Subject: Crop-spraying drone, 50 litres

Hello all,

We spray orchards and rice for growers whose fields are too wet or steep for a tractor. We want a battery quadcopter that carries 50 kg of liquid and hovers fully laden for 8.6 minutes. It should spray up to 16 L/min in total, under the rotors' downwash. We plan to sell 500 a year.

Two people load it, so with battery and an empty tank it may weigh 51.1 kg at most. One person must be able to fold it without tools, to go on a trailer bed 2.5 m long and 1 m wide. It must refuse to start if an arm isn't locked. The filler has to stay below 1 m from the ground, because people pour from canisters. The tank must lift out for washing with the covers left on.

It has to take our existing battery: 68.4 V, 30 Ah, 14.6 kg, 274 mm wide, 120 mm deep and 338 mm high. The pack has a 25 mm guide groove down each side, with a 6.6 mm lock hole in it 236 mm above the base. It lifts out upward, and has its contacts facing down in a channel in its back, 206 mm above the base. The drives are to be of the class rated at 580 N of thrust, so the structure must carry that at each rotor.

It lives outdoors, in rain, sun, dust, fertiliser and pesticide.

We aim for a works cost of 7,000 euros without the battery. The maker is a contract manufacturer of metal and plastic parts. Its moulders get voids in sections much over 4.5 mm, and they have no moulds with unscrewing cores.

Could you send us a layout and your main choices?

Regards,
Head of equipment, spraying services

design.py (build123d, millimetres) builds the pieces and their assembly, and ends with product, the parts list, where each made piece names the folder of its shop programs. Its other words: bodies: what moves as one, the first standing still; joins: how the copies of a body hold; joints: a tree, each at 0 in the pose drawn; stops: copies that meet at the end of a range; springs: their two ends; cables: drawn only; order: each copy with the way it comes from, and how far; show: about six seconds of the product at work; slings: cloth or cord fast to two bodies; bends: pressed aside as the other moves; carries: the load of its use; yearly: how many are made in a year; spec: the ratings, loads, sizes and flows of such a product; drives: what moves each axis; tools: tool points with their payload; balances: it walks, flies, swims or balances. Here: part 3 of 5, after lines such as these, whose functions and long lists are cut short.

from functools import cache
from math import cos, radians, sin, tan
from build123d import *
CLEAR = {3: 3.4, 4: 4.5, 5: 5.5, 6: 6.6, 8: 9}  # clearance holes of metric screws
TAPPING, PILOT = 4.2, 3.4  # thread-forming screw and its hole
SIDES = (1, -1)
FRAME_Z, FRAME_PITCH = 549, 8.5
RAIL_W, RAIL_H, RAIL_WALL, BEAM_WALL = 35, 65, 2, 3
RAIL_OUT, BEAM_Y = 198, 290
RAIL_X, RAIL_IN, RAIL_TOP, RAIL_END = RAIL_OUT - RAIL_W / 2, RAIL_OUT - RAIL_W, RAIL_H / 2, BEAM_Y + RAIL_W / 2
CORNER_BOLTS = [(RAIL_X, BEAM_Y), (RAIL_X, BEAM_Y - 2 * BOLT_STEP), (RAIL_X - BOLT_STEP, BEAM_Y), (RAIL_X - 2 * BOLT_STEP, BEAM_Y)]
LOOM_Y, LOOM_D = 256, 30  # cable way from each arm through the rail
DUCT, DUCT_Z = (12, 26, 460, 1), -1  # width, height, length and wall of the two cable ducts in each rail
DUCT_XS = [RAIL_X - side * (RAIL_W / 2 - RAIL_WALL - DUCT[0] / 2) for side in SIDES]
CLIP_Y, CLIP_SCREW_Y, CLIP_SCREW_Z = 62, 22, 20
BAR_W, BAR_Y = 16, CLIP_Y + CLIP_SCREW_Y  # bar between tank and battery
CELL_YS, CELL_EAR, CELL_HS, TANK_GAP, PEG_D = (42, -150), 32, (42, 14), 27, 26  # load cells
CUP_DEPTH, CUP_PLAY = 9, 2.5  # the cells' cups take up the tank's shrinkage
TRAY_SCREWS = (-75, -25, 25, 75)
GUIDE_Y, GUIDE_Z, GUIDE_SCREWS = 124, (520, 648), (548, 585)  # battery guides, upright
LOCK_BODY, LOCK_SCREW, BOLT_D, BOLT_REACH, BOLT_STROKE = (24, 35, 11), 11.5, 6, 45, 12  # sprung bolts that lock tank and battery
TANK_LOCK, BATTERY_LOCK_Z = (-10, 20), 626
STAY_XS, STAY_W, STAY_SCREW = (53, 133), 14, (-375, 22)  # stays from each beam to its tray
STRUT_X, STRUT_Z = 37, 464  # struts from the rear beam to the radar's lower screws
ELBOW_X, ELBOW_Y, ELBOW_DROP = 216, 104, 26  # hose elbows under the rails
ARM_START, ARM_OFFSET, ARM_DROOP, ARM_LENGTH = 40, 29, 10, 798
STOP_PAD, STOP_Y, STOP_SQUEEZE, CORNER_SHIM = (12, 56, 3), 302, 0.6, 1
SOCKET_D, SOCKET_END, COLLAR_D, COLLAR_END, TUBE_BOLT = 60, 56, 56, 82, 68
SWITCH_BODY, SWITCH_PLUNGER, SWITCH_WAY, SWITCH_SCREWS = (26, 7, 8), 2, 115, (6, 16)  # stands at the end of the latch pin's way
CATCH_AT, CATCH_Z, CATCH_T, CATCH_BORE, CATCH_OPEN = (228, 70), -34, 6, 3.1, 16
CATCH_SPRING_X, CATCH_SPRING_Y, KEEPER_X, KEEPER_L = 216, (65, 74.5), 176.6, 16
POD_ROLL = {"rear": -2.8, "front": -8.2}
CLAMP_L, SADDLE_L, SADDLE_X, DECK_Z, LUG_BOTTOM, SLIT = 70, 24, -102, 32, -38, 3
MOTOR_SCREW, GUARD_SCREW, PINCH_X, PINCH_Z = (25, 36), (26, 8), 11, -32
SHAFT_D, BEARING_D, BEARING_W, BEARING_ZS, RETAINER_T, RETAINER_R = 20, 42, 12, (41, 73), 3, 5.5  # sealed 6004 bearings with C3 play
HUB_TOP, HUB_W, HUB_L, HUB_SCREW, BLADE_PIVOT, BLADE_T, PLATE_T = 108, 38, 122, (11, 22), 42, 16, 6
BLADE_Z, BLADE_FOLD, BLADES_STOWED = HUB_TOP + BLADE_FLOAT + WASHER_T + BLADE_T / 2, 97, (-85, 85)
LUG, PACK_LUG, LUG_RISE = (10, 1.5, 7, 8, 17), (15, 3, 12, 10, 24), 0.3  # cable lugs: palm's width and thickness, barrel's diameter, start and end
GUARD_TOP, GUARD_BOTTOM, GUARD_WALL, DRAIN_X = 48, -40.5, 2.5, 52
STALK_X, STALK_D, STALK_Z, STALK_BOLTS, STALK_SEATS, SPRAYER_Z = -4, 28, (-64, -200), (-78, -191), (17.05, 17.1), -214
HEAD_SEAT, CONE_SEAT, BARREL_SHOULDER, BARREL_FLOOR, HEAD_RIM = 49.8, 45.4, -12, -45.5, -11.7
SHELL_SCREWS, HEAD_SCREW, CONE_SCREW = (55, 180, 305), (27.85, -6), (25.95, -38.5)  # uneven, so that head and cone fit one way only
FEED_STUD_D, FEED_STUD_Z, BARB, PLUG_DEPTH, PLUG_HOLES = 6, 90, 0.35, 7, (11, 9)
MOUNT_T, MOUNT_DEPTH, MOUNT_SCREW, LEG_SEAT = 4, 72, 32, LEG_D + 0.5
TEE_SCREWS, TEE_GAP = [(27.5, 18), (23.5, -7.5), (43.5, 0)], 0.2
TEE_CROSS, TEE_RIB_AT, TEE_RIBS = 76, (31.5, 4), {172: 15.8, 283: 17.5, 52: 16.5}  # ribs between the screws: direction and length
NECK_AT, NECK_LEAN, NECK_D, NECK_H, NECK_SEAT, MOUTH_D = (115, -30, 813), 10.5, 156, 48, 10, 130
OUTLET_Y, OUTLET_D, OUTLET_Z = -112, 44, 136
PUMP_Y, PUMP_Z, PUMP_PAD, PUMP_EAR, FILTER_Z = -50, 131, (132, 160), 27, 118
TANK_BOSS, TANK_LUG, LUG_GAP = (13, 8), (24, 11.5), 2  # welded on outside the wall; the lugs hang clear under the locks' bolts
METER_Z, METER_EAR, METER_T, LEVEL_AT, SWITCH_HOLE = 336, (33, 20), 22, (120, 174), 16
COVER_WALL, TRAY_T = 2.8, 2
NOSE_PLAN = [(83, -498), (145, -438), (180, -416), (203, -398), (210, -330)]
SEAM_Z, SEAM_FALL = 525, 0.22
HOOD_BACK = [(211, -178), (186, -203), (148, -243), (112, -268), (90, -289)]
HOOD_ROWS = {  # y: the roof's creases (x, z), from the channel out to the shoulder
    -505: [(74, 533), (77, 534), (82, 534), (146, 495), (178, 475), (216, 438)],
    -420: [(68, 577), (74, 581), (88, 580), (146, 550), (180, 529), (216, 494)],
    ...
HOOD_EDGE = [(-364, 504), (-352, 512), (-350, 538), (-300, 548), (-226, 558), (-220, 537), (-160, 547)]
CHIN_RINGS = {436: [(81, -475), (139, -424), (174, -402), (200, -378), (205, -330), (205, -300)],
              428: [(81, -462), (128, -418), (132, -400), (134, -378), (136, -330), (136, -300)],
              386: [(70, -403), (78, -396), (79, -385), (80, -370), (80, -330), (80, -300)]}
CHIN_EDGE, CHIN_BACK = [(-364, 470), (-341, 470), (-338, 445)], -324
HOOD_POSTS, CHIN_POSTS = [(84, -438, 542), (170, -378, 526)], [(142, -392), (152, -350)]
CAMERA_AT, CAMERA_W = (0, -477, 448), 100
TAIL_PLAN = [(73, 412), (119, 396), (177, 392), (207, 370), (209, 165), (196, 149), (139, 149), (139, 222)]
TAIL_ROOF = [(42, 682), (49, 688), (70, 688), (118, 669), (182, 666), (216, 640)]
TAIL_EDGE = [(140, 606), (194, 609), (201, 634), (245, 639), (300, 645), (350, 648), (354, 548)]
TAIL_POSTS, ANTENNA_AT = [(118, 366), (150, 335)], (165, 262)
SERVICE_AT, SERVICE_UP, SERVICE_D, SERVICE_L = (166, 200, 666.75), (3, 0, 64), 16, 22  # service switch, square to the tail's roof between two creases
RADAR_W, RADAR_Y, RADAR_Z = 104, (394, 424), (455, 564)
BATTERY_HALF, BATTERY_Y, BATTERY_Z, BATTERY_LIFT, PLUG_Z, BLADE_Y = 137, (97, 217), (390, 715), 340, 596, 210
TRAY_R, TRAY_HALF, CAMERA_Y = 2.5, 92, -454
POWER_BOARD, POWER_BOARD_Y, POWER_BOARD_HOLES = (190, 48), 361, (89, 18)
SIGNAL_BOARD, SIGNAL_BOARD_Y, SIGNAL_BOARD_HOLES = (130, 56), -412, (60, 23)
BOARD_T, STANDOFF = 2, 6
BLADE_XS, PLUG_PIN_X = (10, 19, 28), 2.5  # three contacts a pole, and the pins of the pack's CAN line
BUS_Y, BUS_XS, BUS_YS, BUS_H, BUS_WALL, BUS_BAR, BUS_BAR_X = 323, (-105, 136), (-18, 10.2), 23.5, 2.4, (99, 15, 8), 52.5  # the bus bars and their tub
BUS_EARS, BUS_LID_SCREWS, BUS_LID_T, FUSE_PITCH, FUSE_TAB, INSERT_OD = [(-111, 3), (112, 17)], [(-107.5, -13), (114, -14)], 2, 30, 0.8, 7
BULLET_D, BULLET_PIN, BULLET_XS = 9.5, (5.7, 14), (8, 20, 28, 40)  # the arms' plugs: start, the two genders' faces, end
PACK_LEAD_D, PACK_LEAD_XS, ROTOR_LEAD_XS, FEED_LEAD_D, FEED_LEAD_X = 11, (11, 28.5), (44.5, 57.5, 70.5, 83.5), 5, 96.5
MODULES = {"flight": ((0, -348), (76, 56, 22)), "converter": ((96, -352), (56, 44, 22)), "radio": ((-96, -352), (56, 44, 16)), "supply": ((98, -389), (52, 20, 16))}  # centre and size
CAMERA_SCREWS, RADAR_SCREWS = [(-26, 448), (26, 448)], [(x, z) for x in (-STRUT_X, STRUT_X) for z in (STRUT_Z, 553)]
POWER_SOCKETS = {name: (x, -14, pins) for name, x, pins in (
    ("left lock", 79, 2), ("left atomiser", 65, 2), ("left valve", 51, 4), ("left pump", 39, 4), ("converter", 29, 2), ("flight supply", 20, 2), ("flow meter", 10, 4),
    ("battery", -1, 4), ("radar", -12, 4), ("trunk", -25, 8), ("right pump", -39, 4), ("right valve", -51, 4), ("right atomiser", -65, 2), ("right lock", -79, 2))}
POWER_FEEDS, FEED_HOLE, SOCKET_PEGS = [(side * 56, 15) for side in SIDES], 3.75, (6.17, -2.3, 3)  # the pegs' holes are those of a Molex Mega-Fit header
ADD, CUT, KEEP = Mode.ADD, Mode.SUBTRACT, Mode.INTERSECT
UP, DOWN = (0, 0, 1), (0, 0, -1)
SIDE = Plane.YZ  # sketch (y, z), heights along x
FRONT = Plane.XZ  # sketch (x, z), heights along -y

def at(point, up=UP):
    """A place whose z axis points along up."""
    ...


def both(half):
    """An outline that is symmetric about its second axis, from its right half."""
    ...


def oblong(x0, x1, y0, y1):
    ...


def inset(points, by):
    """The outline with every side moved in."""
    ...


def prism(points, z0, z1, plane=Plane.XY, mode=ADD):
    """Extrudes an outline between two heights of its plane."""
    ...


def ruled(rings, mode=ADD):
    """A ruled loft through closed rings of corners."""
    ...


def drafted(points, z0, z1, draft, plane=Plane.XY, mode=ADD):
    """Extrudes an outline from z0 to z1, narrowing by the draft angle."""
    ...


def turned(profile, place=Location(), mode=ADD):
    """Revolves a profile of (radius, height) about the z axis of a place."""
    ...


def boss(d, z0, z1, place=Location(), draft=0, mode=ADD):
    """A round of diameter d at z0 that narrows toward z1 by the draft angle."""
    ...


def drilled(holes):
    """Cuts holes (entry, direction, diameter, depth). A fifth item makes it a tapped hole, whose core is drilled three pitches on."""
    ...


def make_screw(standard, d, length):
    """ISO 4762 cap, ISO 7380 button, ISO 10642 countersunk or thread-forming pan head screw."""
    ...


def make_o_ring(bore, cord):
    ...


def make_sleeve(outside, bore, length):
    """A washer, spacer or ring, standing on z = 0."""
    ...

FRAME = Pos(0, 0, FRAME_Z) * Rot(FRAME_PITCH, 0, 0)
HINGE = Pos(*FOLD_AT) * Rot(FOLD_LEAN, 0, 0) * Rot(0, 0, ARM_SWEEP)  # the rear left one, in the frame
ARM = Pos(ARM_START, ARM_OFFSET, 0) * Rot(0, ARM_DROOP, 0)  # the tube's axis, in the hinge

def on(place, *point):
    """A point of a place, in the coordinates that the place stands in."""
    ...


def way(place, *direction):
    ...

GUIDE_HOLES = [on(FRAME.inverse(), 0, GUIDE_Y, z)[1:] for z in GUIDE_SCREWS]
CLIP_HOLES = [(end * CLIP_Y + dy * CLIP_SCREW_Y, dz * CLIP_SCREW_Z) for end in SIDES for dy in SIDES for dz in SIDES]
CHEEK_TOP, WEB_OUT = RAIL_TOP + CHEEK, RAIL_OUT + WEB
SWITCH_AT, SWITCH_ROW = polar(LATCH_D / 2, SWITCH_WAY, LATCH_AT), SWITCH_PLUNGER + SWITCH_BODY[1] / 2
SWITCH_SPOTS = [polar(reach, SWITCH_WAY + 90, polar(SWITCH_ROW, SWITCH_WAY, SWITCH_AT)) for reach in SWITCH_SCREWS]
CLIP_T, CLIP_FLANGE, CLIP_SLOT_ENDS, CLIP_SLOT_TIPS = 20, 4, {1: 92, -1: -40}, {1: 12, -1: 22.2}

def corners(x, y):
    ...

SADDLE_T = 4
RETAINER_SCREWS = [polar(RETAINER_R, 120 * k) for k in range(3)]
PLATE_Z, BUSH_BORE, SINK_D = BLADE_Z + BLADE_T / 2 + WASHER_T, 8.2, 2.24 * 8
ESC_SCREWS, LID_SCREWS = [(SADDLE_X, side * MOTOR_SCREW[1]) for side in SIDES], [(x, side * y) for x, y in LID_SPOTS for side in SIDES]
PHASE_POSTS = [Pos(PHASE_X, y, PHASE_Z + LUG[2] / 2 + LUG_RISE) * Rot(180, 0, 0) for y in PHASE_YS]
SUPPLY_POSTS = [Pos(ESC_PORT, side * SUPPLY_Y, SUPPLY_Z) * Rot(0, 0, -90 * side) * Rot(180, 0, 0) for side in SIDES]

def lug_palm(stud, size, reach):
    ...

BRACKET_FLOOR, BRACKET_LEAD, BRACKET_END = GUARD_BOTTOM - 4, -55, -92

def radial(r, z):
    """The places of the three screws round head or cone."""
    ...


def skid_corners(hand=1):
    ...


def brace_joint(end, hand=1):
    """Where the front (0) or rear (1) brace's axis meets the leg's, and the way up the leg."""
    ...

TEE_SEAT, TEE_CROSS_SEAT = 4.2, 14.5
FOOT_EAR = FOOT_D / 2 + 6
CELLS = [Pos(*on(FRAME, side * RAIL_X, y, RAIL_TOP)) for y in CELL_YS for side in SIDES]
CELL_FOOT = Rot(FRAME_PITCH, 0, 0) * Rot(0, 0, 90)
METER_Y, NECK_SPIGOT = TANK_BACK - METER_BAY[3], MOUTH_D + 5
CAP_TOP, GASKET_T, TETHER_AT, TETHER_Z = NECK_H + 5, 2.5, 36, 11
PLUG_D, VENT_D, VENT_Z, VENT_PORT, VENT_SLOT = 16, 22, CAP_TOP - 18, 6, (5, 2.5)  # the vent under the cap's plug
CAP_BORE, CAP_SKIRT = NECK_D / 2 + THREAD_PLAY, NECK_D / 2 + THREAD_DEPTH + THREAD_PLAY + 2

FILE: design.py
def make_cap_gasket():
    return make_sleeve(2 * CAP_BORE - 0.1, NECK_D - 16, GASKET_T)


def make_cap_tether():
    """A plug in the cap, a strap, and a collar that is stretched over the neck. The plug swivels in the dish and keeps rain off the vent, which breathes through 50 mm2 of slots under its head."""
    top, r, (width, depth) = CAP_TOP, PLUG_D / 2, VENT_SLOT
    with BuildPart() as tether:
        turned([(0, top + 2), (14, top + 2), (15, top - 3), (r, top - 3), (r, top - 6), (r + 0.6, top - 6), (r - 1, top - 10), (r - 2.6, top - 10), (r - 2.8, top - 3 + depth), (0, top - 3 + depth)])
        for angle in (45, 135):
            drafted(oblong(-17, 17, -width / 2, width / 2), top - 10, top - 3 + depth, 1, Plane(Rot(0, 0, TETHER_AT + angle)), CUT)
        turned(oblong(NECK_D / 2 - 0.4, NECK_D / 2 + 2.6, TETHER_Z, TETHER_Z + 7))
        strap = [(10, top + 2), (88.5, top + 2.1, 14), (102, 34, 14), (98, 12, 6), (80, 12), (80, 14), (96.3, 14, 4), (99.8, 33.5, 12), (87.5, top + 0.1, 12), (10, top)]
        prism(strap, -5, 5, Plane(Rot(0, 0, TETHER_AT) * FRONT.location))
    return tether.part


def make_filler_basket():
    """A slotted strainer that hangs in the tank's mouth."""
    r = MOUTH_D / 2 - 0.6
    with BuildPart() as basket:
        turned([(0, -50), (r - 4, -50), (r, 0), (r + 5, 0), (r + 5, 1.6), (r - 1.9, 1.6), (r - 5.9, -48), (0, -48)])
        with BuildSketch(Plane.XY.offset(-50)):
            for x in range(-48, 49, 6):
                with Locations((x, 0)):
                    SlotOverall(2 * round((53 ** 2 - x ** 2) ** 0.5), 2, rotation=90)
            Rectangle(120, 4, mode=CUT)
        extrude(amount=2, mode=CUT)
    return basket.part


# ---------------------------------------------------------------- Bought parts of the spray system
def make_tank_boss():
    """Spin-weld boss with a blind M4 insert; the wall under it stays whole."""
    d, height = TANK_BOSS
    with BuildPart() as stud:
        turned([(0, 0), (d / 2, 0), (d / 2, 2), (d / 2 - 1, height), (2, height), (2, 1), (0, 1)])
    return stud.part


def make_tank_lug():
    """Spin-weld stud; it meets the lock's bolt before the pegs can leave their cups."""
    d, height = TANK_LUG
    with BuildPart() as lug:
        turned([(0, 0), (d / 2, 0), (d / 2, height, 1), (d / 2 - 4, height), (d / 2 - 4.5, 4), (0, 4)])
    return lug.part


def make_breather():
    """Two ports under umbrella valves: the pumps' 16 L/min come in at 0.4 kPa, and a warming tank blows off at 2 kPa, above the head of any liquid that slops there."""
    r = VENT_D / 2
    with BuildPart() as valve:
        turned([(0, 6), (r - 0.4, 6), (r + 0.05, 5), (r + 0.1, 0), (r + 2, 0), (r + 2, -1.5), (0, -1.5)])
        for side, seat in zip(SIDES, (6, -1.5)):
            boss(VENT_PORT, -1.5, 6, Pos(side * 5, 0), mode=CUT)
            boss(VENT_PORT + 3, seat, seat + 0.7 * side, Pos(side * 5, 0))
    return valve.part


def make_load_cell(kind):
    # button load cell on a foot, with a levelling cup for the tank's peg; 0 is the tall rear one
    top, foot, cup = CELL_HS[kind], CELL_FOOT, PEG_D / 2 + CUP_PLAY
    with BuildPart() as cell:
        prism([(*p, 8) for p in oblong(-CELL_EAR - 7, CELL_EAR + 7, -14, 14)], 0, 4, Plane(foot))
        turned([(0, 2), (13, 2), (13, top - 7), (cup + 3, top - 4), (cup + 3, top + CUP_DEPTH), (cup + 1.5, top + CUP_DEPTH), (cup, top + CUP_DEPTH - 2), (cup, top), (0, top)])
        drilled([(on(foot, side * CELL_EAR, 0, 4), way(foot, *DOWN), CLEAR[4], 4) for side in SIDES])
    return cell.part


def make_tank_socket():
    """Sealed 12-way socket on the front beam's back, for the pumps and the level switch; its mouth looks down."""
    with BuildPart() as socket:
        prism([(*p, 3) for p in oblong(-28, 28, 0, 20)], -6, 14)
        prism([(*p, 3) for p in oblong(-48, 48, -6, 6)], -6, 0, FRONT)
        prism([(*p, 2) for p in oblong(-24, 24, 4, 16)], -6, 6, mode=CUT)
        drilled([((side * 40, 6, 0), (0, -1, 0), CLEAR[4], 6) for side in SIDES])
    return socket.part


def make_tank_plug():
    with BuildPart() as plug:
        prism([(*p, 2) for p in oblong(-24.02, 24.02, 3.98, 16.02)], -6, 5)
        prism([(*p, 3) for p in oblong(-27, 27, 1, 19)], -26, -6)
    return plug.part


PUMP_PORT, SEAL_D, SEAL_Z = 34, 3, OUTLET_Z + 8


def make_outlet_seal():
    return make_o_ring(OUTLET_D - 0.2 * SEAL_D, SEAL_D)


def make_suction_filter():
    """Plugs onto the tank's outlet; two ports for the pumps, which hold it there, and a ribbed cap that frees the mesh."""
    along, across, inlet = at((0, 0, FILTER_Z), (0, 1, 0)), at((0, PUMP_Y, PUMP_Z), (1, 0, 0)), Pos(0, OUTLET_Y)
    socket, groove = OUTLET_D / 2 + 0.4, OUTLET_D / 2 + 0.8 * SEAL_D
    with BuildPart() as body:
        turned([(0, OUTLET_Y - 20), (17, OUTLET_Y - 20), (17, -30), (20, -28), (20, -14), (23, -14), (23, 8), (0, 8)], along)
        with BuildSketch(Plane(along).offset(8)):
            Circle(20)
            Circle(17, mode=CUT)
            Circle(11)
            Circle(9, mode=CUT)
            with PolarLocations(9, 8):
                Rectangle(18, 2)
        extrude(amount=5)
        turned([(0, FILTER_Z), (15, FILTER_Z), (15, OUTLET_Z - 6), (27, OUTLET_Z - 3), (27, OUTLET_Z + 12), (socket, OUTLET_Z + 12), (socket, SEAL_Z + 2), (groove, SEAL_Z + 2), (groove, SEAL_Z - 2),
                (socket, SEAL_Z - 2), (socket, OUTLET_Z), (0, OUTLET_Z)], inlet)
        boss(40, -PUMP_PORT, PUMP_PORT, across)
        boss(28, OUTLET_Y - 16, 2, along, mode=CUT)
        boss(24, FILTER_Z, OUTLET_Z, inlet, mode=CUT)
        boss(30, -PUMP_PORT, PUMP_PORT, across, mode=CUT)
    return body.part


PUMP_AXIS, PUMP_OUTLET = at((0, 0, 0), (1, 0, 0)), (96, 0, -31)


def make_pump():
    """Union, volute, finned brushless motor and end cap, along x; the outlet runs outward under it."""
    ear = PUMP_PAD[1] - TANK_BOSS[1] - PUMP_Z
    with BuildPart() as pump:
        fins = [(r, x + dx) for x in range(100, 122, 5) for r, dx in ((18, 0), (21, 0), (21, 2.5), (18, 2.5))]
        turned([(0, PUMP_PORT - 10), (15.02, PUMP_PORT - 10), (15.02, PUMP_PORT), (21, PUMP_PORT), (21, 56), (23, 56), (23, 82), (18, 84), *fins, (18, 127), (22, 127), (22, 147), (19, 150), (0, 150)], PUMP_AXIS)
        with BuildSketch(SIDE.offset(PUMP_PORT + 2)):  # grip of the union nut
            with PolarLocations(21, 10):
                Rectangle(3, 3)
        extrude(amount=16)
        boss(16, PUMP_OUTLET[2] - 7, 0, Pos(66, 0))
        boss(14, 58, PUMP_OUTLET[0], Pos(0, 0, PUMP_OUTLET[2]) * PUMP_AXIS)
        prism(oblong(PUMP_PAD[0] - 5, PUMP_PAD[0] + 5, -10, 10), 0, ear)
        prism([(*p, 3) for p in oblong(PUMP_PAD[0] - 6, PUMP_PAD[0] + 6, -PUMP_EAR - 6, PUMP_EAR + 6)], ear - 3, ear)
        turned([(0, PUMP_PORT - 10), (8, PUMP_PORT - 10), (8, 60), (20, 60), (20, 72), (4.05, 72), (4.05, 120), (0, 120)], PUMP_AXIS, CUT)
        boss(9, PUMP_OUTLET[2], -15, Pos(66, 0), mode=CUT)
        boss(10, 61, PUMP_OUTLET[0], Pos(0, 0, PUMP_OUTLET[2]) * PUMP_AXIS, mode=CUT)
        drilled([((PUMP_PAD[0], end * PUMP_EAR, ear), DOWN, CLEAR[4], 3) for end in SIDES])
    return pump.part


def make_impeller():
    with BuildPart() as impeller:
        turned([(0, 69), (17, 69), (17, 71.9), (4, 71.9), (4, 119.9), (0, 119.9)], PUMP_AXIS)
        with BuildSketch(SIDE.offset(61)):
            with PolarLocations(11, 6):
                Rectangle(12, 1.6, rotation=25)
        extrude(amount=8)
    return impeller.part


PUSH_IN = [(0, 0), (7, 0), (7, 9), (9.5, 11), (9.5, 26), (8, 26), (8, 29), (0, 29)]
ELBOW_RISE = (0, cos(radians(28)), sin(radians(28)))


def make_stem_elbow():
    """Push-in elbow for 12 mm hose; its stem plugs into the pump's outlet."""
    legs = [at((0, 0, 0), (-1, 0, 0)), at((0, 0, 0), (0, 1, 0))]
    with BuildPart() as elbow:
        Sphere(8)
        turned([(0, 0), (7, 0), (7, 13), (5.02, 13), (5.02, 23), (0, 23)], legs[0])
        turned(PUSH_IN, legs[1])
        for leg in legs:
            boss(7.6, -3, 30, leg, mode=CUT)
    return elbow.part


def make_rail_elbow(hand=1):
    """Push-in elbow for 12 mm hose, with an ear that is screwed under the rail."""
    legs = [at((0, 0, 0), (-hand, 0, 0)), at((0, 0, 0), ELBOW_RISE)]
    with BuildPart() as elbow:
        Sphere(8)
        for leg in legs:
            turned(PUSH_IN, leg)
        prism(oblong(-25 * hand, -19 * hand, -4, 4), 0, ELBOW_DROP)
        prism([(*p, 3) for p in oblong(-42 * hand, -19 * hand, -6, 6)], ELBOW_DROP - 3, ELBOW_DROP)
        boss(CLEAR[4], ELBOW_DROP - 3, ELBOW_DROP, Pos(hand * (RAIL_X - ELBOW_X), 0), mode=CUT)
        for leg in legs:
            boss(7.6, -3, 30, leg, mode=CUT)
    return elbow.part


METER_SOCKET = at((-METER_EAR[0] - 4, 0, METER_T / 2), (-1, 0, 0))


def make_flow_meter():
    """Two-channel meter with a socket in its side; z points away from the tank."""
    x, y = METER_EAR
    with BuildPart() as meter:
        prism([(*p, 8) for p in oblong(-x - 4, x + 4, -y - 4, y + 4)], 0, METER_T)
        prism([(*p, 5) for p in oblong(7 - x, x - 7, -y, y)], METER_T - 0.8, METER_T, mode=CUT)
        for corner in corners(x, y):
            boss(12, 0, METER_T, Pos(*corner))
            boss(CLEAR[4], 0, METER_T, Pos(*corner), mode=CUT)
            boss(8, 3, METER_T, Pos(*corner), mode=CUT)
        for side in SIDES:
            boss(20, -43, 43, at((side * 13, 0, METER_T / 2), (0, 1, 0)))
            boss(9, -43, 43, at((side * 13, 0, METER_T / 2), (0, 1, 0)), mode=CUT)
        boss(PLUG_HOLES[1], 0, -PLUG_DEPTH, METER_SOCKET, mode=CUT)
        boss(PLUG_HOLES[1] + 1, 2.2 - PLUG_DEPTH, -PLUG_DEPTH - 0.5, METER_SOCKET, mode=CUT)
    return meter.part


def make_level_switch():
    with BuildPart() as switch:
        turned([(0, 10), (8, 10), (9, 6), (13, 5), (13, 2), (6, 2), (6, -28), (0, -28)])
    return switch.part


# ---------------------------------------------------------------- Covers
NOSE_FOOT = [on(FRAME, 0, -y, -RAIL_TOP - TRAY_T)[1:] for y in (BEAM_Y - RAIL_W / 2, RAIL_END + 8)]  # the trays' undersides where they meet the beams, the nose's from below and the tail's from above
TAIL_FOOT = [on(FRAME, 0, y, RAIL_TOP)[1:] for y in (BEAM_Y - RAIL_W / 2, RAIL_END + 8 - TRAY_T * tan(radians(FRAME_PITCH / 2)))]  # so that the same stays fit both
NOSE_DECK, TAIL_DECK = NOSE_FOOT[1][1], TAIL_FOOT[1][1]


def seam(y):
    """Height of the joint between hood and chin."""
    return SEAM_Z - SEAM_FALL * (y - NOSE_PLAN[0][1])


@cache
def hood_roof(wall=0):
    return Solid.make_loft([Wire.make_polygon([(x, y, z - 1.15 * wall) for x, z in both([*row, (216, 400)])]) for y, row in HOOD_ROWS.items()])


@cache
def hood_form(wall=0):
    """The hood before its lower edge is trimmed; with a wall, the room under it, which is open at the back."""
    plan = inset(both(NOSE_PLAN + ([(211, -160)] if wall else HOOD_BACK)), wall)
    with BuildPart() as form:
        add(hood_roof(wall))
        ruled([[(x, y, seam(y) - wall) for x, y in plan], [(x, y, 670) for x, y in inset(plan, 4)]], KEEP)
    return form.part


def screw_posts(places, length, form):
    """Bosses for thread-forming screws, cored down to the cover's wall."""
    with BuildPart() as posts:
        for place in places:
            boss(8.2, 0, length, place, draft=-0.5)
        add(form(COVER_WALL / 2), mode=KEEP)
    with BuildPart() as pins:
        for place in places:
            boss(PILOT + 0.1, 0, length, place, draft=0.5)
        add(form(COVER_WALL), mode=KEEP)
    return posts.part - pins.part


HOOD_STANDS = [Pos(side * x, y, z) for x, y, z in HOOD_POSTS for side in SIDES]
CHIN_STANDS = [at((side * x, y, NOSE_DECK), DOWN) for x, y in CHIN_POSTS for side in SIDES]
TAIL_STANDS = [Pos(side * x, y, TAIL_DECK + TRAY_T) for x, y in TAIL_POSTS for side in SIDES]


def make_hood():
    with BuildPart() as hood:
        add(hood_form())
        add(hood_form(COVER_WALL), mode=CUT)
        prism([(HOOD_EDGE[0][0] - 1, 440), *HOOD_EDGE, (-160, 440)], -220, 220, SIDE, CUT)
        add(screw_posts(HOOD_STANDS, 60, hood_form))
    return hood.part


@cache
def chin_form(wall=0):
    """The tub under the hood; with a wall, the room inside it, which is open at the top and back."""
    rings = [[(x, y, seam(y) + wall / 5) for x, y in inset(both(NOSE_PLAN + [(210, -300)]), wall)]]
    rings += [[(x, y, z + wall) for x, y in inset(both(ring), wall * 0.85)] for z, ring in CHIN_RINGS.items()]
    with BuildPart() as form:
        ruled(rings)
        if not wall:
            split(bisect_by=Plane((0, CHIN_BACK, 430), z_dir=(0, 1, -0.06)), keep=Keep.BOTTOM)
    return form.part


CAMERA_WINDOW = both([(50, 424, 10), (58, 462, 8), (48, 489, 8)])


def well(post, mode=ADD):
    boss(10, -3, -140, post, draft=-0.8, mode=mode)


def make_chin():
    with BuildPart() as chin:
        add(chin_form())
        add(chin_form(COVER_WALL), mode=CUT)
        prism([(CHIN_EDGE[0][0] - 2, 520), *CHIN_EDGE, (-300, CHIN_EDGE[-1][1]), (-300, 520)], -220, 220, SIDE, CUT)
        prism(CAMERA_WINDOW, 440, 510, FRONT, CUT)
        for post in HOOD_STANDS:  # wells for the hood's screws
            with BuildPart(mode=ADD):
                boss(14, 0, -130, post, draft=-0.8)
                add(chin_form(COVER_WALL / 2) + Pos(0, -400, 520) * Box(400, 120, 80), mode=KEEP)
            well(post, CUT)
            boss(CLEAR[4], -3, 0, post, mode=CUT)
        add(screw_posts(CHIN_STANDS, 50, chin_form))
    return chin.part


@cache
def tail_form(wall=0):
    """The tail cover before its lower edge is trimmed, with both antenna towers; with a wall, the room under it."""
    crease = lambda x: (398, 17) if x < 100 else (381, 13)
    roof = [[(x, 130 + wall, z - 34 - wall) for x, z in TAIL_ROOF], [(x, 176, z - wall) for x, z in TAIL_ROOF], [(x, 340, z - wall) for x, z in TAIL_ROOF],
            [(x, crease(x)[0] - wall / 2, z - crease(x)[1] - wall) for x, z in TAIL_ROOF], [(x, 430 - wall / 2, z - crease(x)[1] - wall + crease(x)[0] - 430) for x, z in TAIL_ROOF]]
    with BuildPart() as form:
        ruled([both([*row, (row[-1][0], row[-1][1], 500)]) for row in roof])
        with BuildPart(mode=KEEP) as walls:
            drafted(inset(both(TAIL_PLAN), wall), 510, 700, 1.2)
            fillet(walls.edges().filter_by_position(Axis.Z, 600, 610), 9 - wall)
        for side in SIDES:
            tower = [(0, 650), (30.5 - wall, 650), (29 - wall, 690 - wall, 2.8 - wall / 2), (24 - wall, 690 - wall, 1.5), (21 - wall, 737 - wall, 2.5 - wall / 2), (0, 737 - wall)]
            turned(tower, Pos(side * ANTENNA_AT[0], ANTENNA_AT[1]) * Rot(0, 0, 90 + 90 * side))
            fillet(form.edges(Select.NEW), 4 + wall / 2)
    return form.part


TAIL_HEM = [(300, 490), (300, 548), (117, 548), (71, 519), (RADAR_W / 2 + 3.5, 519), (RADAR_W / 2 + 1, RADAR_Z[1] + 1)]


def make_tail_cover():
    with BuildPart() as cover:
        add(tail_form())
        add(tail_form(COVER_WALL), mode=CUT)
        prism([(140, 490), *TAIL_EDGE, (355, 490)], -220, 220, SIDE, CUT)
        prism(both(TAIL_HEM), -420, -350, FRONT, CUT)
        boss(SERVICE_D, 660, 670, Pos(*SERVICE_AT[:2]), mode=CUT)
        add(screw_posts(TAIL_STANDS, 60, tail_form))
    return cover.part


# ---------------------------------------------------------------- Trays and electrics
NOSE_PATH = [(CAMERA_Y + TRAY_T, 432), (CAMERA_Y + TRAY_T, NOSE_DECK), *NOSE_FOOT[::-1]]
TAIL_PATH = [*TAIL_FOOT, (RADAR_Y[0] - TRAY_T, TAIL_DECK), (RADAR_Y[0] - TRAY_T, 436)]
STAY_PATH = [(STAY_SCREW[0] - 7, NOSE_DECK + TRAY_T), (STAY_SCREW[0] + 9, NOSE_DECK + TRAY_T), *(on(FRAME, 0, -RAIL_END, STAY_SCREW[1] + z)[1:] for z in (-12, 6))]
STAY_HOLES = [((0, STAY_SCREW[0], NOSE_DECK + TRAY_T), UP, CLEAR[4], TRAY_T), (on(FRAME, 0, -RAIL_END, STAY_SCREW[1]), way(FRAME, 0, -1, 0), CLEAR[4], TRAY_T)]
STAYS = [Pos(side * x, 0, 0) for side in SIDES for x in STAY_XS]
TAIL_STAYS = [FRAME * Rot(180, 0, 0) * FRAME.inverse() * stay for stay in STAYS]
STRUT = Rot(90, 0, 0)  # it lies on its foot
STRUT_PATH = [on(STRUT.inverse(), *p)[1:] for p in (*((0, RADAR_Y[0] - TRAY_T, STRUT_Z + z) for z in (-7, 9)), *(on(FRAME, 0, RAIL_END + TRAY_T, z - STAY_SCREW[1]) for z in (-9, 7)))]
STRUT_HOLES = [((0, STRUT_Z, STRUT_PATH[0][1]), UP, CLEAR[4], TRAY_T), (on(STRUT.inverse() * FRAME, 0, RAIL_END + TRAY_T, -STAY_SCREW[1]), way(STRUT.inverse() * FRAME, 0, -1, 0), CLEAR[4], TRAY_T)]
POWER_STANDS = [Pos(x, POWER_BOARD_Y + y, TAIL_DECK) for x, y in corners(*POWER_BOARD_HOLES)]
SIGNAL_STANDS = [Pos(x, SIGNAL_BOARD_Y + y, NOSE_DECK) for x, y in corners(*SIGNAL_BOARD_HOLES)]
MODULE_SCREWS = [(x + side * (size[0] / 2 - 8), y) for (x, y), size in MODULES.values() for side in SIDES]


def folded(path, half):
    """Sheet bent along a path (y, z) of its underside."""
    way_ = [(Vector(b) - Vector(a)).normalized() for a, b in zip(path, path[1:])]
    normals = [Vector(-w.Y, w.X) for w in way_]
    top = [Vector(p) + (m + n) * (TRAY_T / (1 + m.dot(n))) for p, m, n in zip(path, normals[:1] + normals, normals + normals[-1:])]
    rising = [None, *(a.cross(b).Z > 0 for a, b in zip(way_, way_[1:])), None]
    radius = lambda up, side: 0 if up is None else TRAY_R + TRAY_T * (up != side)
    prism([*((*p, radius(up, True)) for p, up in list(zip([(t.X, t.Y) for t in top], rising))[::-1]), *((*p, radius(up, False)) for p, up in zip(path, rising))], -half, half, SIDE)


NOSE_TRAY = [(TRAY_HALF, -260), (TRAY_HALF, -322, 4), (160, -330, 6), (160, -360, 4), (150, -400, 6), (72, -400, 6), (72, -442, 4), (42, -442, 3), (42, -460)]
NOSE_TRAY_HOLES = [
    *((on(FRAME, x, -BEAM_Y, -RAIL_TOP), way(FRAME, *DOWN), CLEAR[4], TRAY_T) for x in TRAY_SCREWS),
    *(((side * x, y, NOSE_DECK), UP, CLEAR[4], TRAY_T) for x, y in CHIN_POSTS for side in SIDES),
    *(((x, y, NOSE_DECK), UP, CLEAR[4], TRAY_T) for x, y in MODULE_SCREWS),
    *((on(place, 0, 0, 0), UP, 4.2, TRAY_T) for place in SIGNAL_STANDS),
    *(((x, CAMERA_Y, z), (0, 1, 0), CLEAR[4], TRAY_T) for x, z in CAMERA_SCREWS),
    *((on(stay, 0, STAY_SCREW[0], NOSE_DECK), UP, CLEAR[4], TRAY_T) for stay in STAYS),
]


def make_nose_tray():
    with BuildPart() as tray:
        folded(NOSE_PATH, 170)
        prism(both(NOSE_TRAY), 420, 500, mode=KEEP)
        drilled(NOSE_TRAY_HOLES)
    return tray.part


def make_nose_stay():
    """Makes a triangle with beam and tray, so that the flight controller in the nose and the antennas in the tail move with the frame."""
    with BuildPart() as stay:
        folded(STAY_PATH, STAY_W / 2)
        drilled(STAY_HOLES)
    return stay.part


def make_radar_strut():
    """Holds the foot of the radar's tab."""
    with BuildPart() as strut:
        folded(STRUT_PATH, STAY_W / 2)
        drilled(STRUT_HOLES)
    return strut.part


TAIL_TRAY, TAIL_TAB = [(TRAY_HALF, 250), (TRAY_HALF, 312, 3), (160, 314, 6), (160, 384, 8), (45, 384, 3), (45, 400)], (7, 451)
TAIL_TRAY_HOLES = [
    *((on(FRAME, x, BEAM_Y, RAIL_TOP), way(FRAME, *UP), CLEAR[4], TRAY_T) for x in TRAY_SCREWS),
    *(((side * x, y, TAIL_DECK), UP, CLEAR[4], TRAY_T) for x, y in TAIL_POSTS for side in SIDES),
    *((on(place, 0, 0, 0), UP, 4.2, TRAY_T) for place in POWER_STANDS),
    *(((x, RADAR_Y[0], z), (0, -1, 0), CLEAR[4], TRAY_T) for x, z in RADAR_SCREWS),
    *(((x, BUS_Y + y, TAIL_DECK), UP, CLEAR[4], TRAY_T) for x, y in BUS_EARS),
    *((on(stay, 0, STAY_SCREW[0], NOSE_DECK + TRAY_T), UP, CLEAR[4], TRAY_T) for stay in TAIL_STAYS),
]


def make_tail_tray():
    half, top = TAIL_TAB
    with BuildPart() as tray:
        folded(TAIL_PATH, 170)
        prism(both(TAIL_TRAY), 420, 650, mode=KEEP)
        for side in SIDES:
            prism([(side * half, 430), (side * half, top, 2), (side * 50, top), (side * 50, 430)], -400, -380, FRONT, CUT)
        drilled(TAIL_TRAY_HOLES)
    return tray.part


def make_board(size, holes, others=()):
    with BuildPart() as board:
        with BuildSketch():
            RectangleRounded(*size, 3)
            with Locations(*corners(*holes)):
                Circle(1.6, mode=CUT)
            for spot, d in others:
                with Locations(spot):
                    Circle(d / 2, mode=CUT)
        extrude(amount=BOARD_T)
    return board.part


def make_board_support():
    """Self-adhesive post under the power board's middle."""
    with BuildPart() as post:
        turned([(0, 0), (5, 0), (4.2, -STANDOFF), (0, -STANDOFF)])
    return post.part


def make_power_board():
    dx, dy, d = SOCKET_PEGS
    pegs = [((x + side * dx, y + dy), d) for name, (x, y, _) in POWER_SOCKETS.items() if "atomiser" in name for side in SIDES]
    return make_board(POWER_BOARD, POWER_BOARD_HOLES, [(feed, FEED_HOLE) for feed in POWER_FEEDS] + pegs)


def make_signal_board():
    return make_board(SIGNAL_BOARD, SIGNAL_BOARD_HOLES)


BUS_FLOOR = 2.4
BUS_TOP, FUSE_X = BUS_FLOOR + BUS_BAR[2], FEED_LEAD_X + FUSE_PITCH
BUS_BAR_HOLES = [((x - BUS_BAR_X, 0, BUS_BAR[2] / 2), DOWN, d, BUS_BAR[2] + 2, "tapped") for xs, d in ((PACK_LEAD_XS, 6), ((*ROTOR_LEAD_XS, FEED_LEAD_X), 5)) for x in xs]
BUS_BARS = [Pos(side * BUS_BAR_X, 0, BUS_TOP - BUS_BAR[2] / 2) * Rot(0, 0, 90 - 90 * side) for side in SIDES]
PACK_LUGS, ROTOR_SOCKETS = ([Pos(side * x, 0, BUS_TOP) * Rot(0, 0, -90) for side in SIDES for x in xs] for xs in (PACK_LEAD_XS, ROTOR_LEAD_XS))
FEED_LUGS = [Pos(FUSE_X, 0, BUS_TOP + FUSE_TAB) * Rot(0, 0, 90), Pos(-FEED_LEAD_X, 0, BUS_TOP) * Rot(0, 0, 90)]
BULLET_AXIS = at((0, 0, BULLET_D / 2 + LUG_RISE), (1, 0, 0))


def make_bus_tub():
    """Open to the front. A full wall parts the poles, and ribs hold each bar and keep its lugs from turning; the feed's fuse lies at the plus end."""
    (x0, x1), (front, back), rib, edge = BUS_XS, BUS_YS, BUS_WALL * 0.4, BUS_BAR[1] / 2 + 0.2
    halves = [(x, size[0] / 2 + 0.5) for xs, size in ((PACK_LEAD_XS, PACK_LUG), (ROTOR_LEAD_XS, LUG)) for x in xs]
    with BuildPart() as tub:
        drafted(oblong(x0, x1, front, back), 0, BUS_H, 0.6)
        for inner, outer in ((BUS_WALL / 2 + 0.2, x1 - BUS_WALL), (-BUS_WALL / 2 - 0.2, x0 + BUS_WALL)):
            drafted(oblong(inner, outer, front - 2, back - BUS_WALL), BUS_FLOOR, BUS_H, -0.6, mode=CUT)
        for side in SIDES:
            for x, half in halves:
                middle = side * (x + half + rib)
                drafted(oblong(middle - rib, middle + rib, front + 0.6, -edge), BUS_FLOOR, BUS_TOP + 5, 0.6)
        bar_end = BUS_BAR_X + BUS_BAR[0] / 2 + 0.3
        drafted(oblong(bar_end, bar_end + 2 * rib, -edge, back - 1), BUS_FLOOR, BUS_TOP - 1, 0.6)
        boss(INSERT_OD + 5, BUS_FLOOR, BUS_TOP - 0.2, Pos(FUSE_X, 0), draft=0.6)
        boss(INSERT_OD - 0.1, BUS_FLOOR, BUS_TOP, Pos(FUSE_X, 0), mode=CUT)
        for lug in FEED_LUGS:
            x = lug.position.X
            drafted(oblong(x - LUG[0] / 2 - 0.4, x + LUG[0] / 2 + 0.4, edge - 1, back + 1), BUS_TOP - 0.5, BUS_H, -0.6, mode=CUT)
        for spot in BUS_LID_SCREWS:
            boss(8.4, 0, BUS_H, Pos(*spot), draft=0.6)
            boss(PILOT + 0.15, BUS_H, BUS_FLOOR, Pos(*spot), draft=0.5, mode=CUT)
        for x, y in BUS_EARS:
            drafted(oblong(x - 7, x + 7, y - 7.5, y + 7), 0, BUS_FLOOR, 3)
            boss(CLEAR[4], 0, BUS_FLOOR, Pos(x, y), mode=CUT)
    return tub.part


def make_bus_lid():
    """Keeps tools and fingers from the live screws."""
    (x0, x1), (front, back) = BUS_XS, BUS_YS
    with BuildPart() as lid:
        prism([(*p, 3) for p in oblong(x0 - 8, x1, front - 2, back)], 0, BUS_LID_T)
        for spot in BUS_LID_SCREWS:
            boss(CLEAR[4], 0, BUS_LID_T, Pos(*spot), mode=CUT)
    return lid.part


def make_bus_bar():
    """120 mm2 of copper; the pack's lugs, the arms' sockets and the power board's feed are screwed to it."""
    with BuildPart() as bar:
        Box(*BUS_BAR)
        drilled(BUS_BAR_HOLES)
    return bar.part


def make_bullet(pole, socket):
    """One half of an arm's single-pole connector: the socket is bolted to the bar, the plug is crimped on the lead and passes every grommet and duct. The poles have opposite genders."""
    (start, *faces, end), (pin, reach) = BULLET_XS, BULLET_PIN
    face, back = faces[pole > 0], start if socket else end
    tip = face - pole * reach
    with BuildPart() as half:
        if socket:
            lug_palm(5, LUG, start + 1)
        boss(BULLET_D, back, face, BULLET_AXIS)
        if socket == (pole > 0):
            boss(pin - 0.04, face, tip - pole, BULLET_AXIS, mode=CUT)
        else:
            turned([(0, face), (pin / 2, face), (pin / 2, tip + pole), (pin / 2 - 1, tip), (0, tip)], BULLET_AXIS)
    return half.part


def make_feed_fuse():
    """Bolt-down fuse, from the plus bar to the insert."""
    with BuildPart() as fuse:
        prism([(*p, 3) for p in oblong(-5.3, FUSE_PITCH + 5.3, -6, 6)], 0, FUSE_TAB)
        prism([(*p, 1) for p in oblong(7, FUSE_PITCH - 7, -6, 6)], FUSE_TAB, 8)
        for x in (0, FUSE_PITCH):
            boss(5.3, 0, FUSE_TAB, Pos(x, 0), mode=CUT)
    return fuse.part

def make_module(kind):
    """A sealed case with a lid, keyed and locking sockets, and two M4 holes in its floor."""
    length, width, height = MODULES[kind][1]
    with BuildPart() as module:
        prism([(*p, 4) for p in oblong(-length / 2, length / 2, -width / 2, width / 2)], 0, height - 3)
        drafted(oblong(2 - length / 2, length / 2 - 2, 2 - width / 2, width / 2 - 2), height - 3, height, 30)
        for x in range(-16, 17, 16):
            for y in (-16, 0, 16) if kind == "flight" else (0,):
                prism(oblong(x - 6, x + 6, y - 4, y + 4), height, height + 4)
        for side in SIDES:
            boss(4, 0, 8, Pos(side * (length / 2 - 8), 0), mode=CUT)
    return module.part


def make_camera():
    """A lens between two lamps, in one sealed case; z points forward from its back."""
    depth = CAMERA_Y - CAMERA_AT[1]
    with BuildPart() as camera:
        with BuildSketch():
            SlotOverall(CAMERA_W, 34)
        extrude(amount=depth)
        prism([(*p, 8) for p in oblong(-60, 60, -16, 44)], 0, 2)  # shade behind the window
        turned([(0, depth), (10, depth), (10, depth + 11), (7.5, depth + 11), (7.5, depth + 9), (0, depth + 9)])
        for side in SIDES:
            turned([(0, depth), (9.5, depth), (8, depth - 3), (0, depth - 3)], Pos(side * 34, 0), CUT)
        for x, _ in CAMERA_SCREWS:
            boss(4, 0, 8, Pos(x, 0), mode=CUT)
    return camera.part


def make_window(d):
    """The glass of the camera's lens or of a lamp."""
    with BuildPart() as glass:
        boss(d, 0, 1.5)
    return glass.part


def make_radar():
    (y0, y1), (z0, z1), half = RADAR_Y, RADAR_Z, RADAR_W / 2
    with BuildPart() as radar:
        prism(both([(half - 9, z0), (half, z0 + 10), (half, z1, 2)]), -y1, -y0, FRONT)
        for x, z in RADAR_SCREWS:
            boss(4, 0, 8, at((x, y0, z), (0, 1, 0)), mode=CUT)
            boss(7, 0, 4, at((x, y1, z), (0, -1, 0)), mode=CUT)
            add(at((x, y1 - 4, z), (0, 1, 0)) * make_screw("ISO7380", 3, 6))  # screws of its front
        prism(oblong(-half - 1, half + 1, z0 - 1, z1 + 1), 9 - y1, 10 - y1, FRONT, CUT)  # the front's seam
        prism(both([(half - 9.5, z0 + 1), (half - 1, z0 + 10.5), (half - 1, z1 - 1, 1)]), 9 - y1, 10 - y1, FRONT)
    return radar.part


def make_service_switch():
    """Snap-in latching push-button; z = 0 is the outside of the tail's roof."""
    r, under_roof = SERVICE_D / 2, -COVER_WALL
    with BuildPart() as switch:
        turned([(0, -SERVICE_L), (r - 1, -SERVICE_L), (r - 1, under_roof - 3), (r + 0.35, under_roof - 0.4), (r + 0.35, under_roof), (r - 0.2, under_roof), (r - 0.2, 0),
                (r + 4, 0), (r + 4, 2), (r - 1, 3), (r - 1, 7), (0, 7)])
    return switch.part


def make_antenna():
    """Helical RTK antenna; its cap is bonded into the tower."""
    with BuildPart() as antenna:
        turned([(0, 0), (14, 0), (17, -3), (17, -48), (4, -48), (4, -56), (0, -56)])
    return antenna.part


def make_battery():
    """Grooves for the guides with bushed holes for the locks, a channel for the plug, ribs, feet, and a vented lid with a sunk handle."""
    half, (y0, y1), (z0, z1) = BATTERY_HALF, BATTERY_Y, BATTERY_Z
    with BuildPart() as battery:
        prism([(*p, 8) for p in oblong(-half, half, y0, y1)], z0, z1)
        prism([(*p, 6) for p in oblong(12 - half, half - 12, y0 + 8, y1 - 8)], z1, z1 + 7)
        prism(both([(66, z1 - 32), (50, z1 - 8)]), -y1 - 1, -y0 + 1, FRONT, CUT)
        prism(oblong(-28, 28, y0 + 30, y1 - 30), z1 - 32, z1 - 8)
        for side in SIDES:
            prism(oblong(side * 92, side * 125, y0 + 8, y1 - 8), z1 + 7, z1 + 10)
            prism(oblong(side * 129.5, side * 140, GUIDE_Y - 12.5, GUIDE_Y + 12.5), z0, GUIDE_Z[1], mode=CUT)
            boss(BOLT_D + 0.6, RAIL_IN - BOLT_REACH - 2, half, at((0, GUIDE_Y, BATTERY_LOCK_Z), (side, 0, 0)), mode=CUT)
            prism([(*p, 3) for p in oblong(side * 102, side * 126, y0 + 6, y1 - 6)], z0 - 3, z0)
            boss(7, 0, 1.5, at((side * 68, y1, z1 - 16), (0, 1, 0)))  # screws of the handle
            prism(oblong(side * 133, side * 140, 150, 186), z0 + 6, 640, mode=CUT)
            prism(oblong(side * 49, side * 117, y1 - 3, y1), z0 + 6, 660, mode=CUT)
            for x in BLADE_XS:
                prism(oblong(side * (x - 1.5), side * (x + 1.5), BLADE_Y - 6, BLADE_Y + 6), PLUG_Z, PLUG_Z + 26, mode=CUT)
            boss(2, PLUG_Z, PLUG_Z + 14, Pos(side * PLUG_PIN_X, BLADE_Y), mode=CUT)
        for x in range(-104, 105, 8):
            prism(oblong(x - 2, x + 2, y1 - 10, y1 + 1), z1 - 5, z1 + 3, mode=CUT)
        for z in (z0 + 6, z1 - 40, z1 - 48):  # seams of the base and the lid
            with BuildPart(mode=CUT):
                prism(oblong(-half, half, y0, y1), z - 0.8, z + 0.8)
                prism([(*p, 7) for p in oblong(1 - half, half - 1, y0 + 1, y1 - 1)], z - 0.8, z + 0.8, mode=CUT)
        prism(oblong(-37, 37, BLADE_Y - 8, y1), z0, PLUG_Z + 0.5, mode=CUT)
    return battery.part


def make_battery_plug():
    """Floating blade contacts and two data pins, on an arm that reaches from the rear beam into the battery's channel."""
    face = BEAM_Y - RAIL_W / 2
    with BuildPart() as plug:
        prism(oblong(-50, 50, face - 6, face), -14, 14, Plane(FRAME))
        prism(oblong(-34, 34, BLADE_Y - 7, on(FRAME, 0, face - 4, 0)[1]), PLUG_Z - 19, PLUG_Z)
        for side in SIDES:
            for x in BLADE_XS:
                blade = [(BLADE_Y + y, PLUG_Z + z) for y, z in both([(4.8, 0), (4.8, 20), (2.5, 24)])]
                prism(blade, side * (x - 1.5), side * (x + 1.5), SIDE)
            boss(2, PLUG_Z, PLUG_Z + 12, Pos(side * PLUG_PIN_X, BLADE_Y))
        drilled([(on(FRAME, side * 40, face - 6, 0), way(FRAME, 0, 1, 0), CLEAR[4], 6) for side in SIDES])
    return plug.part


# ---------------------------------------------------------------- Places
OVER = Rot(180, 0, 0)
CORNERS = [("rear", 1), ("front", 1), ("rear", -1), ("front", -1)]  # end and hand: rear left, front left, rear right, front right


def mirrored(place, hand):
    """The place across the aircraft's middle; its own y axis is turned round, to keep it right-handed."""
    plane = Plane(place)
    flip = lambda v: (hand * v.X, v.Y, v.Z)
    return Plane(flip(plane.origin), flip(plane.x_dir), flip(plane.z_dir)).location


ENDS = [FRAME * OVER if end == "front" else FRAME for end, _ in CORNERS]
HINGES = [end * mirrored(HINGE, hand) for end, (_, hand) in zip(ENDS, CORNERS)]
ARMS = [end * mirrored(HINGE * ARM, hand) * (OVER if name == "front" else Location()) for end, (name, hand) in zip(ENDS, CORNERS)]
PODS = [arm * Pos(ARM_LENGTH, 0, 0) * Rot(hand * POD_ROLL[name], 0, 0) for arm, (name, hand) in zip(ARMS, CORNERS)]
SPINS = [1, -1, -1, 1]  # anticlockwise from above
HUBS = [pod * Rot(0, 0, angle) for pod, angle in zip(PODS, (89.5, 90, 90, 88.5))]
BLADES = [hub * Rot(0, 0, half) * Pos(BLADE_PIVOT, 0, BLADE_Z) for hub in HUBS for half in (0, 180)]
SPRAYERS = [PODS[0], PODS[2]]
STALKS = [pod * Pos(STALK_X, 0, 0) for pod in SPRAYERS]
BARRELS = [stalk * Pos(0, 0, SPRAYER_Z) for stalk in STALKS]
MOUNTS = [FRAME * Pos(hand * RAIL_X, (1 if name == "rear" else -1) * BEAM_Y, -CHEEK_TOP) * Rot(0, 0, turn) for (name, hand), turn in zip(CORNERS, (0, -90, 90, 180))]
CLIPS = [FRAME * Pos(hand * RAIL_OUT, CLIP_Y * (1 if name == "front" else -1), 0) * Rot(0, 0, 90 - 90 * hand) * (OVER if name == "front" else Location()) for name, hand in CORNERS]


def tee_place(end, hand):
    point, up = brace_joint(end, hand)
    inward = Vector(-hand, 0, 0)
    return FRAME * Plane(point, inward, inward.cross(up)).location


TEES = [tee_place(end, hand) for end in (0, 1) for hand in SIDES]
BRACES = [TEES[2 * end] * Pos(brace_joint(end)[0].X, 0, 0) for end in (0, 1)]


def foot_place(hand, k):
    a, b = (Vector(on(FRAME, *p)) for p in skid_corners(hand)[k: k + 2])
    return Plane(a + (b - a) * (0.6 if k == 3 else 0.36), b - a, UP).location


FEET = [foot_place(hand, k) for hand in SIDES for k in (3, 7)]
HANDS = [hand for _, hand in CORNERS]
UPRIGHT = [hinge * OVER if name == "front" else hinge for hinge, (name, _) in zip(HINGES, CORNERS)]  # the pins' heads are up at both ends
CATCHES = [hinge * Pos(CATCH_AT[0], hand * CATCH_AT[1], CATCH_Z) * (OVER if hand < 0 else Location()) for hinge, hand in zip(HINGES, HANDS)]
KEEPERS = [end * mirrored(HINGE * ARM, hand) * Pos(KEEPER_X, 0, 0) * (OVER if hand < 0 else Location()) for end, hand in zip(ENDS, HANDS)]
STOP_PADS = [end * Plane((hand * WEB_OUT, STOP_Y, 0), (0, 1, 0), (hand, 0, 0)).location for end, hand in zip(ENDS, HANDS)]
CORNER_SHIMS = [end * Pos(hand * RAIL_X, BEAM_Y, -RAIL_TOP - CORNER_SHIM) * Rot(0, 0, -90) for end, hand in zip(ENDS, HANDS)]
BEAM_SHIMS = [place * Rot(0, 0, -90 * hand) for place, hand in zip(CORNER_SHIMS, HANDS)]
DUCTS = [FRAME * Pos(side * x, 0, DUCT_Z) for side in SIDES for x in DUCT_XS]
SWITCHES = [hinge * Pos(SWITCH_AT[0], hand * SWITCH_AT[1], RAIL_TOP - SWITCH_BODY[2] / 2) * Rot(0, 0, hand * SWITCH_WAY) * (OVER if hand < 0 else Location()) for hinge, hand in zip(HINGES, HANDS)]
LOCKS = [*(FRAME * Plane((side * RAIL_OUT, *TANK_LOCK), UP, (side, 0, 0)).location for side in SIDES), *(Plane((side * RAIL_IN, GUIDE_Y, BATTERY_LOCK_Z), (0, 1, 0), (side, 0, 0)).location for side in SIDES)]
TANK_SOCKET, BUS = FRAME * Pos(0, RAIL_W / 2 - BEAM_Y, 0), Pos(0, BUS_Y, TAIL_DECK + TRAY_T)
LOOM_HOLES = {x: [end * at((hand * x, LOOM_Y, 0), (hand * out, 0, 0)) for end, hand in zip(ENDS, HANDS)] for x, out in ((RAIL_IN + RAIL_WALL, -1), (RAIL_OUT - RAIL_WALL, 1))}
GUIDES = [Pos(side * RAIL_IN, GUIDE_Y, GUIDE_Z[0]) * Rot(0, 0, 90 - 90 * side) for side in SIDES]
ELBOWS = [FRAME * Pos(side * ELBOW_X, ELBOW_Y, -RAIL_TOP - ELBOW_DROP) for side in SIDES]
PUMPS = [Pos(0, PUMP_Y, PUMP_Z) * Rot(0, 0, 90 - 90 * side) for side in SIDES]
PUMP_ELBOWS = [Pos(side * (PUMP_OUTLET[0] + 13), PUMP_Y, PUMP_Z + PUMP_OUTLET[2]) * Rot(0, 90 - 90 * side, 0) for side in SIDES]
METER = Plane((0, METER_Y + TANK_BOSS[1], METER_Z), (-1, 0, 0), (0, 1, 0)).location
PLUGS = [*(stalk * at((17.4, 0, BRACKET_LEAD), (1, 0, 0)) for stalk in STALKS), METER * METER_SOCKET]
CAMERA = Plane((0, CAMERA_Y, CAMERA_AT[2]), (1, 0, 0), (0, -1, 0)).location
ANTENNAS = [Pos(side * ANTENNA_AT[0], ANTENNA_AT[1], 737 - COVER_WALL) for side in SIDES]
SERVICE = at(SERVICE_AT, SERVICE_UP)
MODULE_PLACES = {kind: Pos(*centre, NOSE_DECK + TRAY_T) for kind, (centre, _) in MODULES.items()}
BOLT_SPOTS = [(end * Pos(hand * x, y, 0) * (OVER if name == "front" else Location()), k) for end, (name, hand) in zip(ENDS, CORNERS) for k, (x, y) in enumerate(CORNER_BOLTS)]
CLIP_SPOTS = [(FRAME * at((side * RAIL_OUT, y, z), (side, 0, 0)), y == BAR_Y) for side in SIDES for y, z in CLIP_HOLES]

# Fasteners: standard, diameter, length, and the place of each head; z points away from the work
SCREWS = {
    "Corner bolt": ("ISO4762", 6, 95, [spot * Pos(0, 0, CHEEK_TOP) for spot, _ in BOLT_SPOTS]),
    "Clip screw, nylon patch": ("ISO4762", 5, 45, [spot * Pos(0, 0, CLIP_FLANGE) for spot, in_bar in CLIP_SPOTS if not in_bar]),
    "Bar screw, nylon patch": ("ISO4762", 5, 50, [spot * Pos(0, 0, CLIP_FLANGE) for spot, in_bar in CLIP_SPOTS if in_bar]),
    "Lock screw": ("TAPPING", TAPPING, 9.5, [lock * Pos(0, side * LOCK_SCREW, 3) for lock in LOCKS for side in SIDES]),
    "Switch screw, nylon patch": ("ISO7380", 3, 12, [hinge * Pos(x, hand * y, CHEEK_TOP) for hinge, hand in zip(HINGES, HANDS) for x, y in SWITCH_SPOTS]),
    "Guide screw, nylon patch": ("ISO4762", 5, 40, [FRAME * at((side * RAIL_OUT, y, z), (side, 0, 0)) for side in SIDES for y, z in GUIDE_HOLES]),
    "Cell screw": ("TAPPING", TAPPING, 9.5, [cell * CELL_FOOT * Pos(side * CELL_EAR, 0, 4) for cell in CELLS for side in SIDES]),
    "Elbow screw": ("TAPPING", TAPPING, 9.5, [FRAME * at((side * RAIL_X, ELBOW_Y, -RAIL_TOP - 3), DOWN) for side in SIDES]),
    "Leg screw": ("TAPPING", TAPPING, 9.5, [mount * at((17.7 * x, 17.7 * y, -MOUNT_SCREW), (x, y, 0)) for mount in MOUNTS for x, y in ((1, 0), (0, 1))]),
    "Tee screw": ("ISO4762", 4, 16, [tee * at((x, y, side * TEE_SEAT), (0, 0, side)) for tee, side in zip(TEES, (-1, 1, 1, -1)) for x, y in TEE_SCREWS]),
    "Brace screw": ("ISO4762", 4, 35, [tee * at((TEE_CROSS, 0, side * TEE_CROSS_SEAT), (0, 0, side)) for tee, side in zip(TEES, (-1, 1, 1, -1))]),
    "Foot screw": ("ISO4762", 4, 16, [foot * at((0, 5, FOOT_EAR), (0, 1, 0)) for foot in FEET]),
    "Tube bolt": ("ISO4762", 5, 70, [arm * Pos(TUBE_BOLT, 0, 31) for arm in ARMS]),
    "Pinch screw, nylon patch": ("ISO4762", 4, 25, [pod * at((x, 13.5, PINCH_Z), (0, 1, 0)) for pod in PODS for x in (PINCH_X, -PINCH_X)]),
    "Saddle screw": ("ISO4762", 4, 20, [pod * at((SADDLE_X, SLIT / 2 + SADDLE_T + 0.1, PINCH_Z - 0.5), (0, 1, 0)) for pod in PODS]),
    "Motor screw, thread lock": ("ISO4762", 5, 14, [pod * at((x, y, DECK_Z - 6), DOWN) for pod in PODS for x, y in corners(*MOTOR_SCREW)]),
    "Retainer screw, thread lock": ("ISO4762", 3, 10, [hub * at((x, y, BEARING_ZS[0] - RETAINER_T), DOWN) for hub in HUBS for x, y in RETAINER_SCREWS]),
    "Hub screw, thread lock": ("ISO4762", 5, 20, [hub * Pos(x, y, HUB_TOP) for hub in HUBS for x, y in corners(*HUB_SCREW)]),
    "Plate screw, thread lock": ("ISO7380", 5, 12, [hub * Pos(0, 0, PLATE_Z + PLATE_T) for hub in HUBS]),
    "Blade screw, thread lock": ("ISO10642", 8, 30, [blade * Pos(0, 0, PLATE_Z + PLATE_T - BLADE_Z) for blade in BLADES]),
    "Lid screw, nylon patch": ("ISO7380", 3, 10, [pod * at((x, y, DECK_Z), DOWN) for pod in PODS for x, y in LID_SCREWS]),
    "Terminal screw, thread lock": ("ISO7380", 4, 6, [pod * post * Pos(0, 0, LUG[1]) for pod in PODS for post in PHASE_POSTS + SUPPLY_POSTS]),
    "Controller screw, nylon patch": ("ISO4762", 5, 16, [pod * at((SADDLE_X, side * MOTOR_SCREW[1], DECK_Z - SADDLE_T - 0.1), DOWN) for pod in PODS for side in SIDES]),
    "Guard screw, nylon patch": ("ISO4762", 4, 12, [pod * at((x, y, BRACKET_FLOOR if name == "rear" else GUARD_BOTTOM - 3), DOWN) for pod, (name, _) in zip(PODS, CORNERS) for x, y in corners(*GUARD_SCREW)]),
    "Stalk bolt": ("ISO4762", 4, 40, [stalk * at((0, half, z), (0, 1, 0)) for stalk in STALKS for z, half in zip(STALK_BOLTS, STALK_SEATS)]),
    "Shell screw, nylon patch": ("ISO7380", 3, 8, [barrel * place for barrel in BARRELS for row in (CONE_SCREW, HEAD_SCREW) for place in radial(*row)]),
    "Spray motor screw, nylon patch": ("ISO4762", 3, 20, [barrel * at((0, side * 12.5, BARREL_FLOOR - 0.5), DOWN) for barrel in BARRELS for side in SIDES]),
    "Tray screw": ("TAPPING", TAPPING, 9.5, [FRAME * at((x, end * BEAM_Y, end * (RAIL_TOP + TRAY_T)), (0, 0, end)) for end in SIDES for x in TRAY_SCREWS]),
    "Plug screw": ("TAPPING", TAPPING, 13, [FRAME * at((side * 40, end * (BEAM_Y - RAIL_W / 2 - 6), 0), (0, -end, 0)) for end in SIDES for side in SIDES]),
    "Stay screw": ("TAPPING", TAPPING, 9.5, [stay * FRAME * at((0, -RAIL_END - TRAY_T, STAY_SCREW[1]), (0, -1, 0)) for stay in STAYS + TAIL_STAYS]
                   + [FRAME * at((side * STRUT_X, RAIL_END + TRAY_T, -STAY_SCREW[1]), (0, 1, 0)) for side in SIDES]),
    "Deck screw": ("ISO7380", 4, 12, [*(stay * Pos(0, STAY_SCREW[0], NOSE_DECK + 2 * TRAY_T) for stay in STAYS), *(stay * at((0, STAY_SCREW[0], NOSE_DECK), DOWN) for stay in TAIL_STAYS),
                                      *(BUS * Pos(x, y, BUS_FLOOR) for x, y in BUS_EARS)]),
    "Strut screw, nylon patch": ("ISO7380", 4, 10, [at((side * STRUT_X, RADAR_Y[0] - 2 * TRAY_T, STRUT_Z), (0, -1, 0)) for side in SIDES]),
    "Pack screw, thread lock": ("ISO4762", 6, 10, [BUS * lug * Pos(0, 0, PACK_LUG[1]) for lug in PACK_LUGS]),
    "Bus screw, thread lock": ("ISO4762", 5, 8, [*(BUS * lug * Pos(0, 0, LUG[1]) for lug in ROTOR_SOCKETS + FEED_LUGS), BUS * Pos(FEED_LEAD_X, 0, BUS_TOP + FUSE_TAB)]),
    "Bus lid screw": ("TAPPING", TAPPING, 13, [BUS * Pos(x, y, BUS_H + BUS_LID_T) for x, y in BUS_LID_SCREWS]),
    "Board screw, nylon patch": ("ISO7380", 3, 8, [stand * Pos(0, 0, TRAY_T + STANDOFF + BOARD_T) for stand in POWER_STANDS + SIGNAL_STANDS]),
    "Module screw, nylon patch": ("ISO7380", 4, 8, [at((x, y, NOSE_DECK), DOWN) for x, y in MODULE_SCREWS] + [at((x, CAMERA_Y + TRAY_T, z), (0, 1, 0)) for x, z in CAMERA_SCREWS]
                     + [at((x, RADAR_Y[0] - TRAY_T, z), (0, -1, 0)) for x, z in RADAR_SCREWS if z > STRUT_Z]),
    "Cover screw": ("TAPPING", TAPPING, 16, [post * at((0, 0, -grip), DOWN) for posts, grip in ((CHIN_STANDS, TRAY_T), (HOOD_STANDS, 3), (TAIL_STANDS, TRAY_T)) for post in posts]),
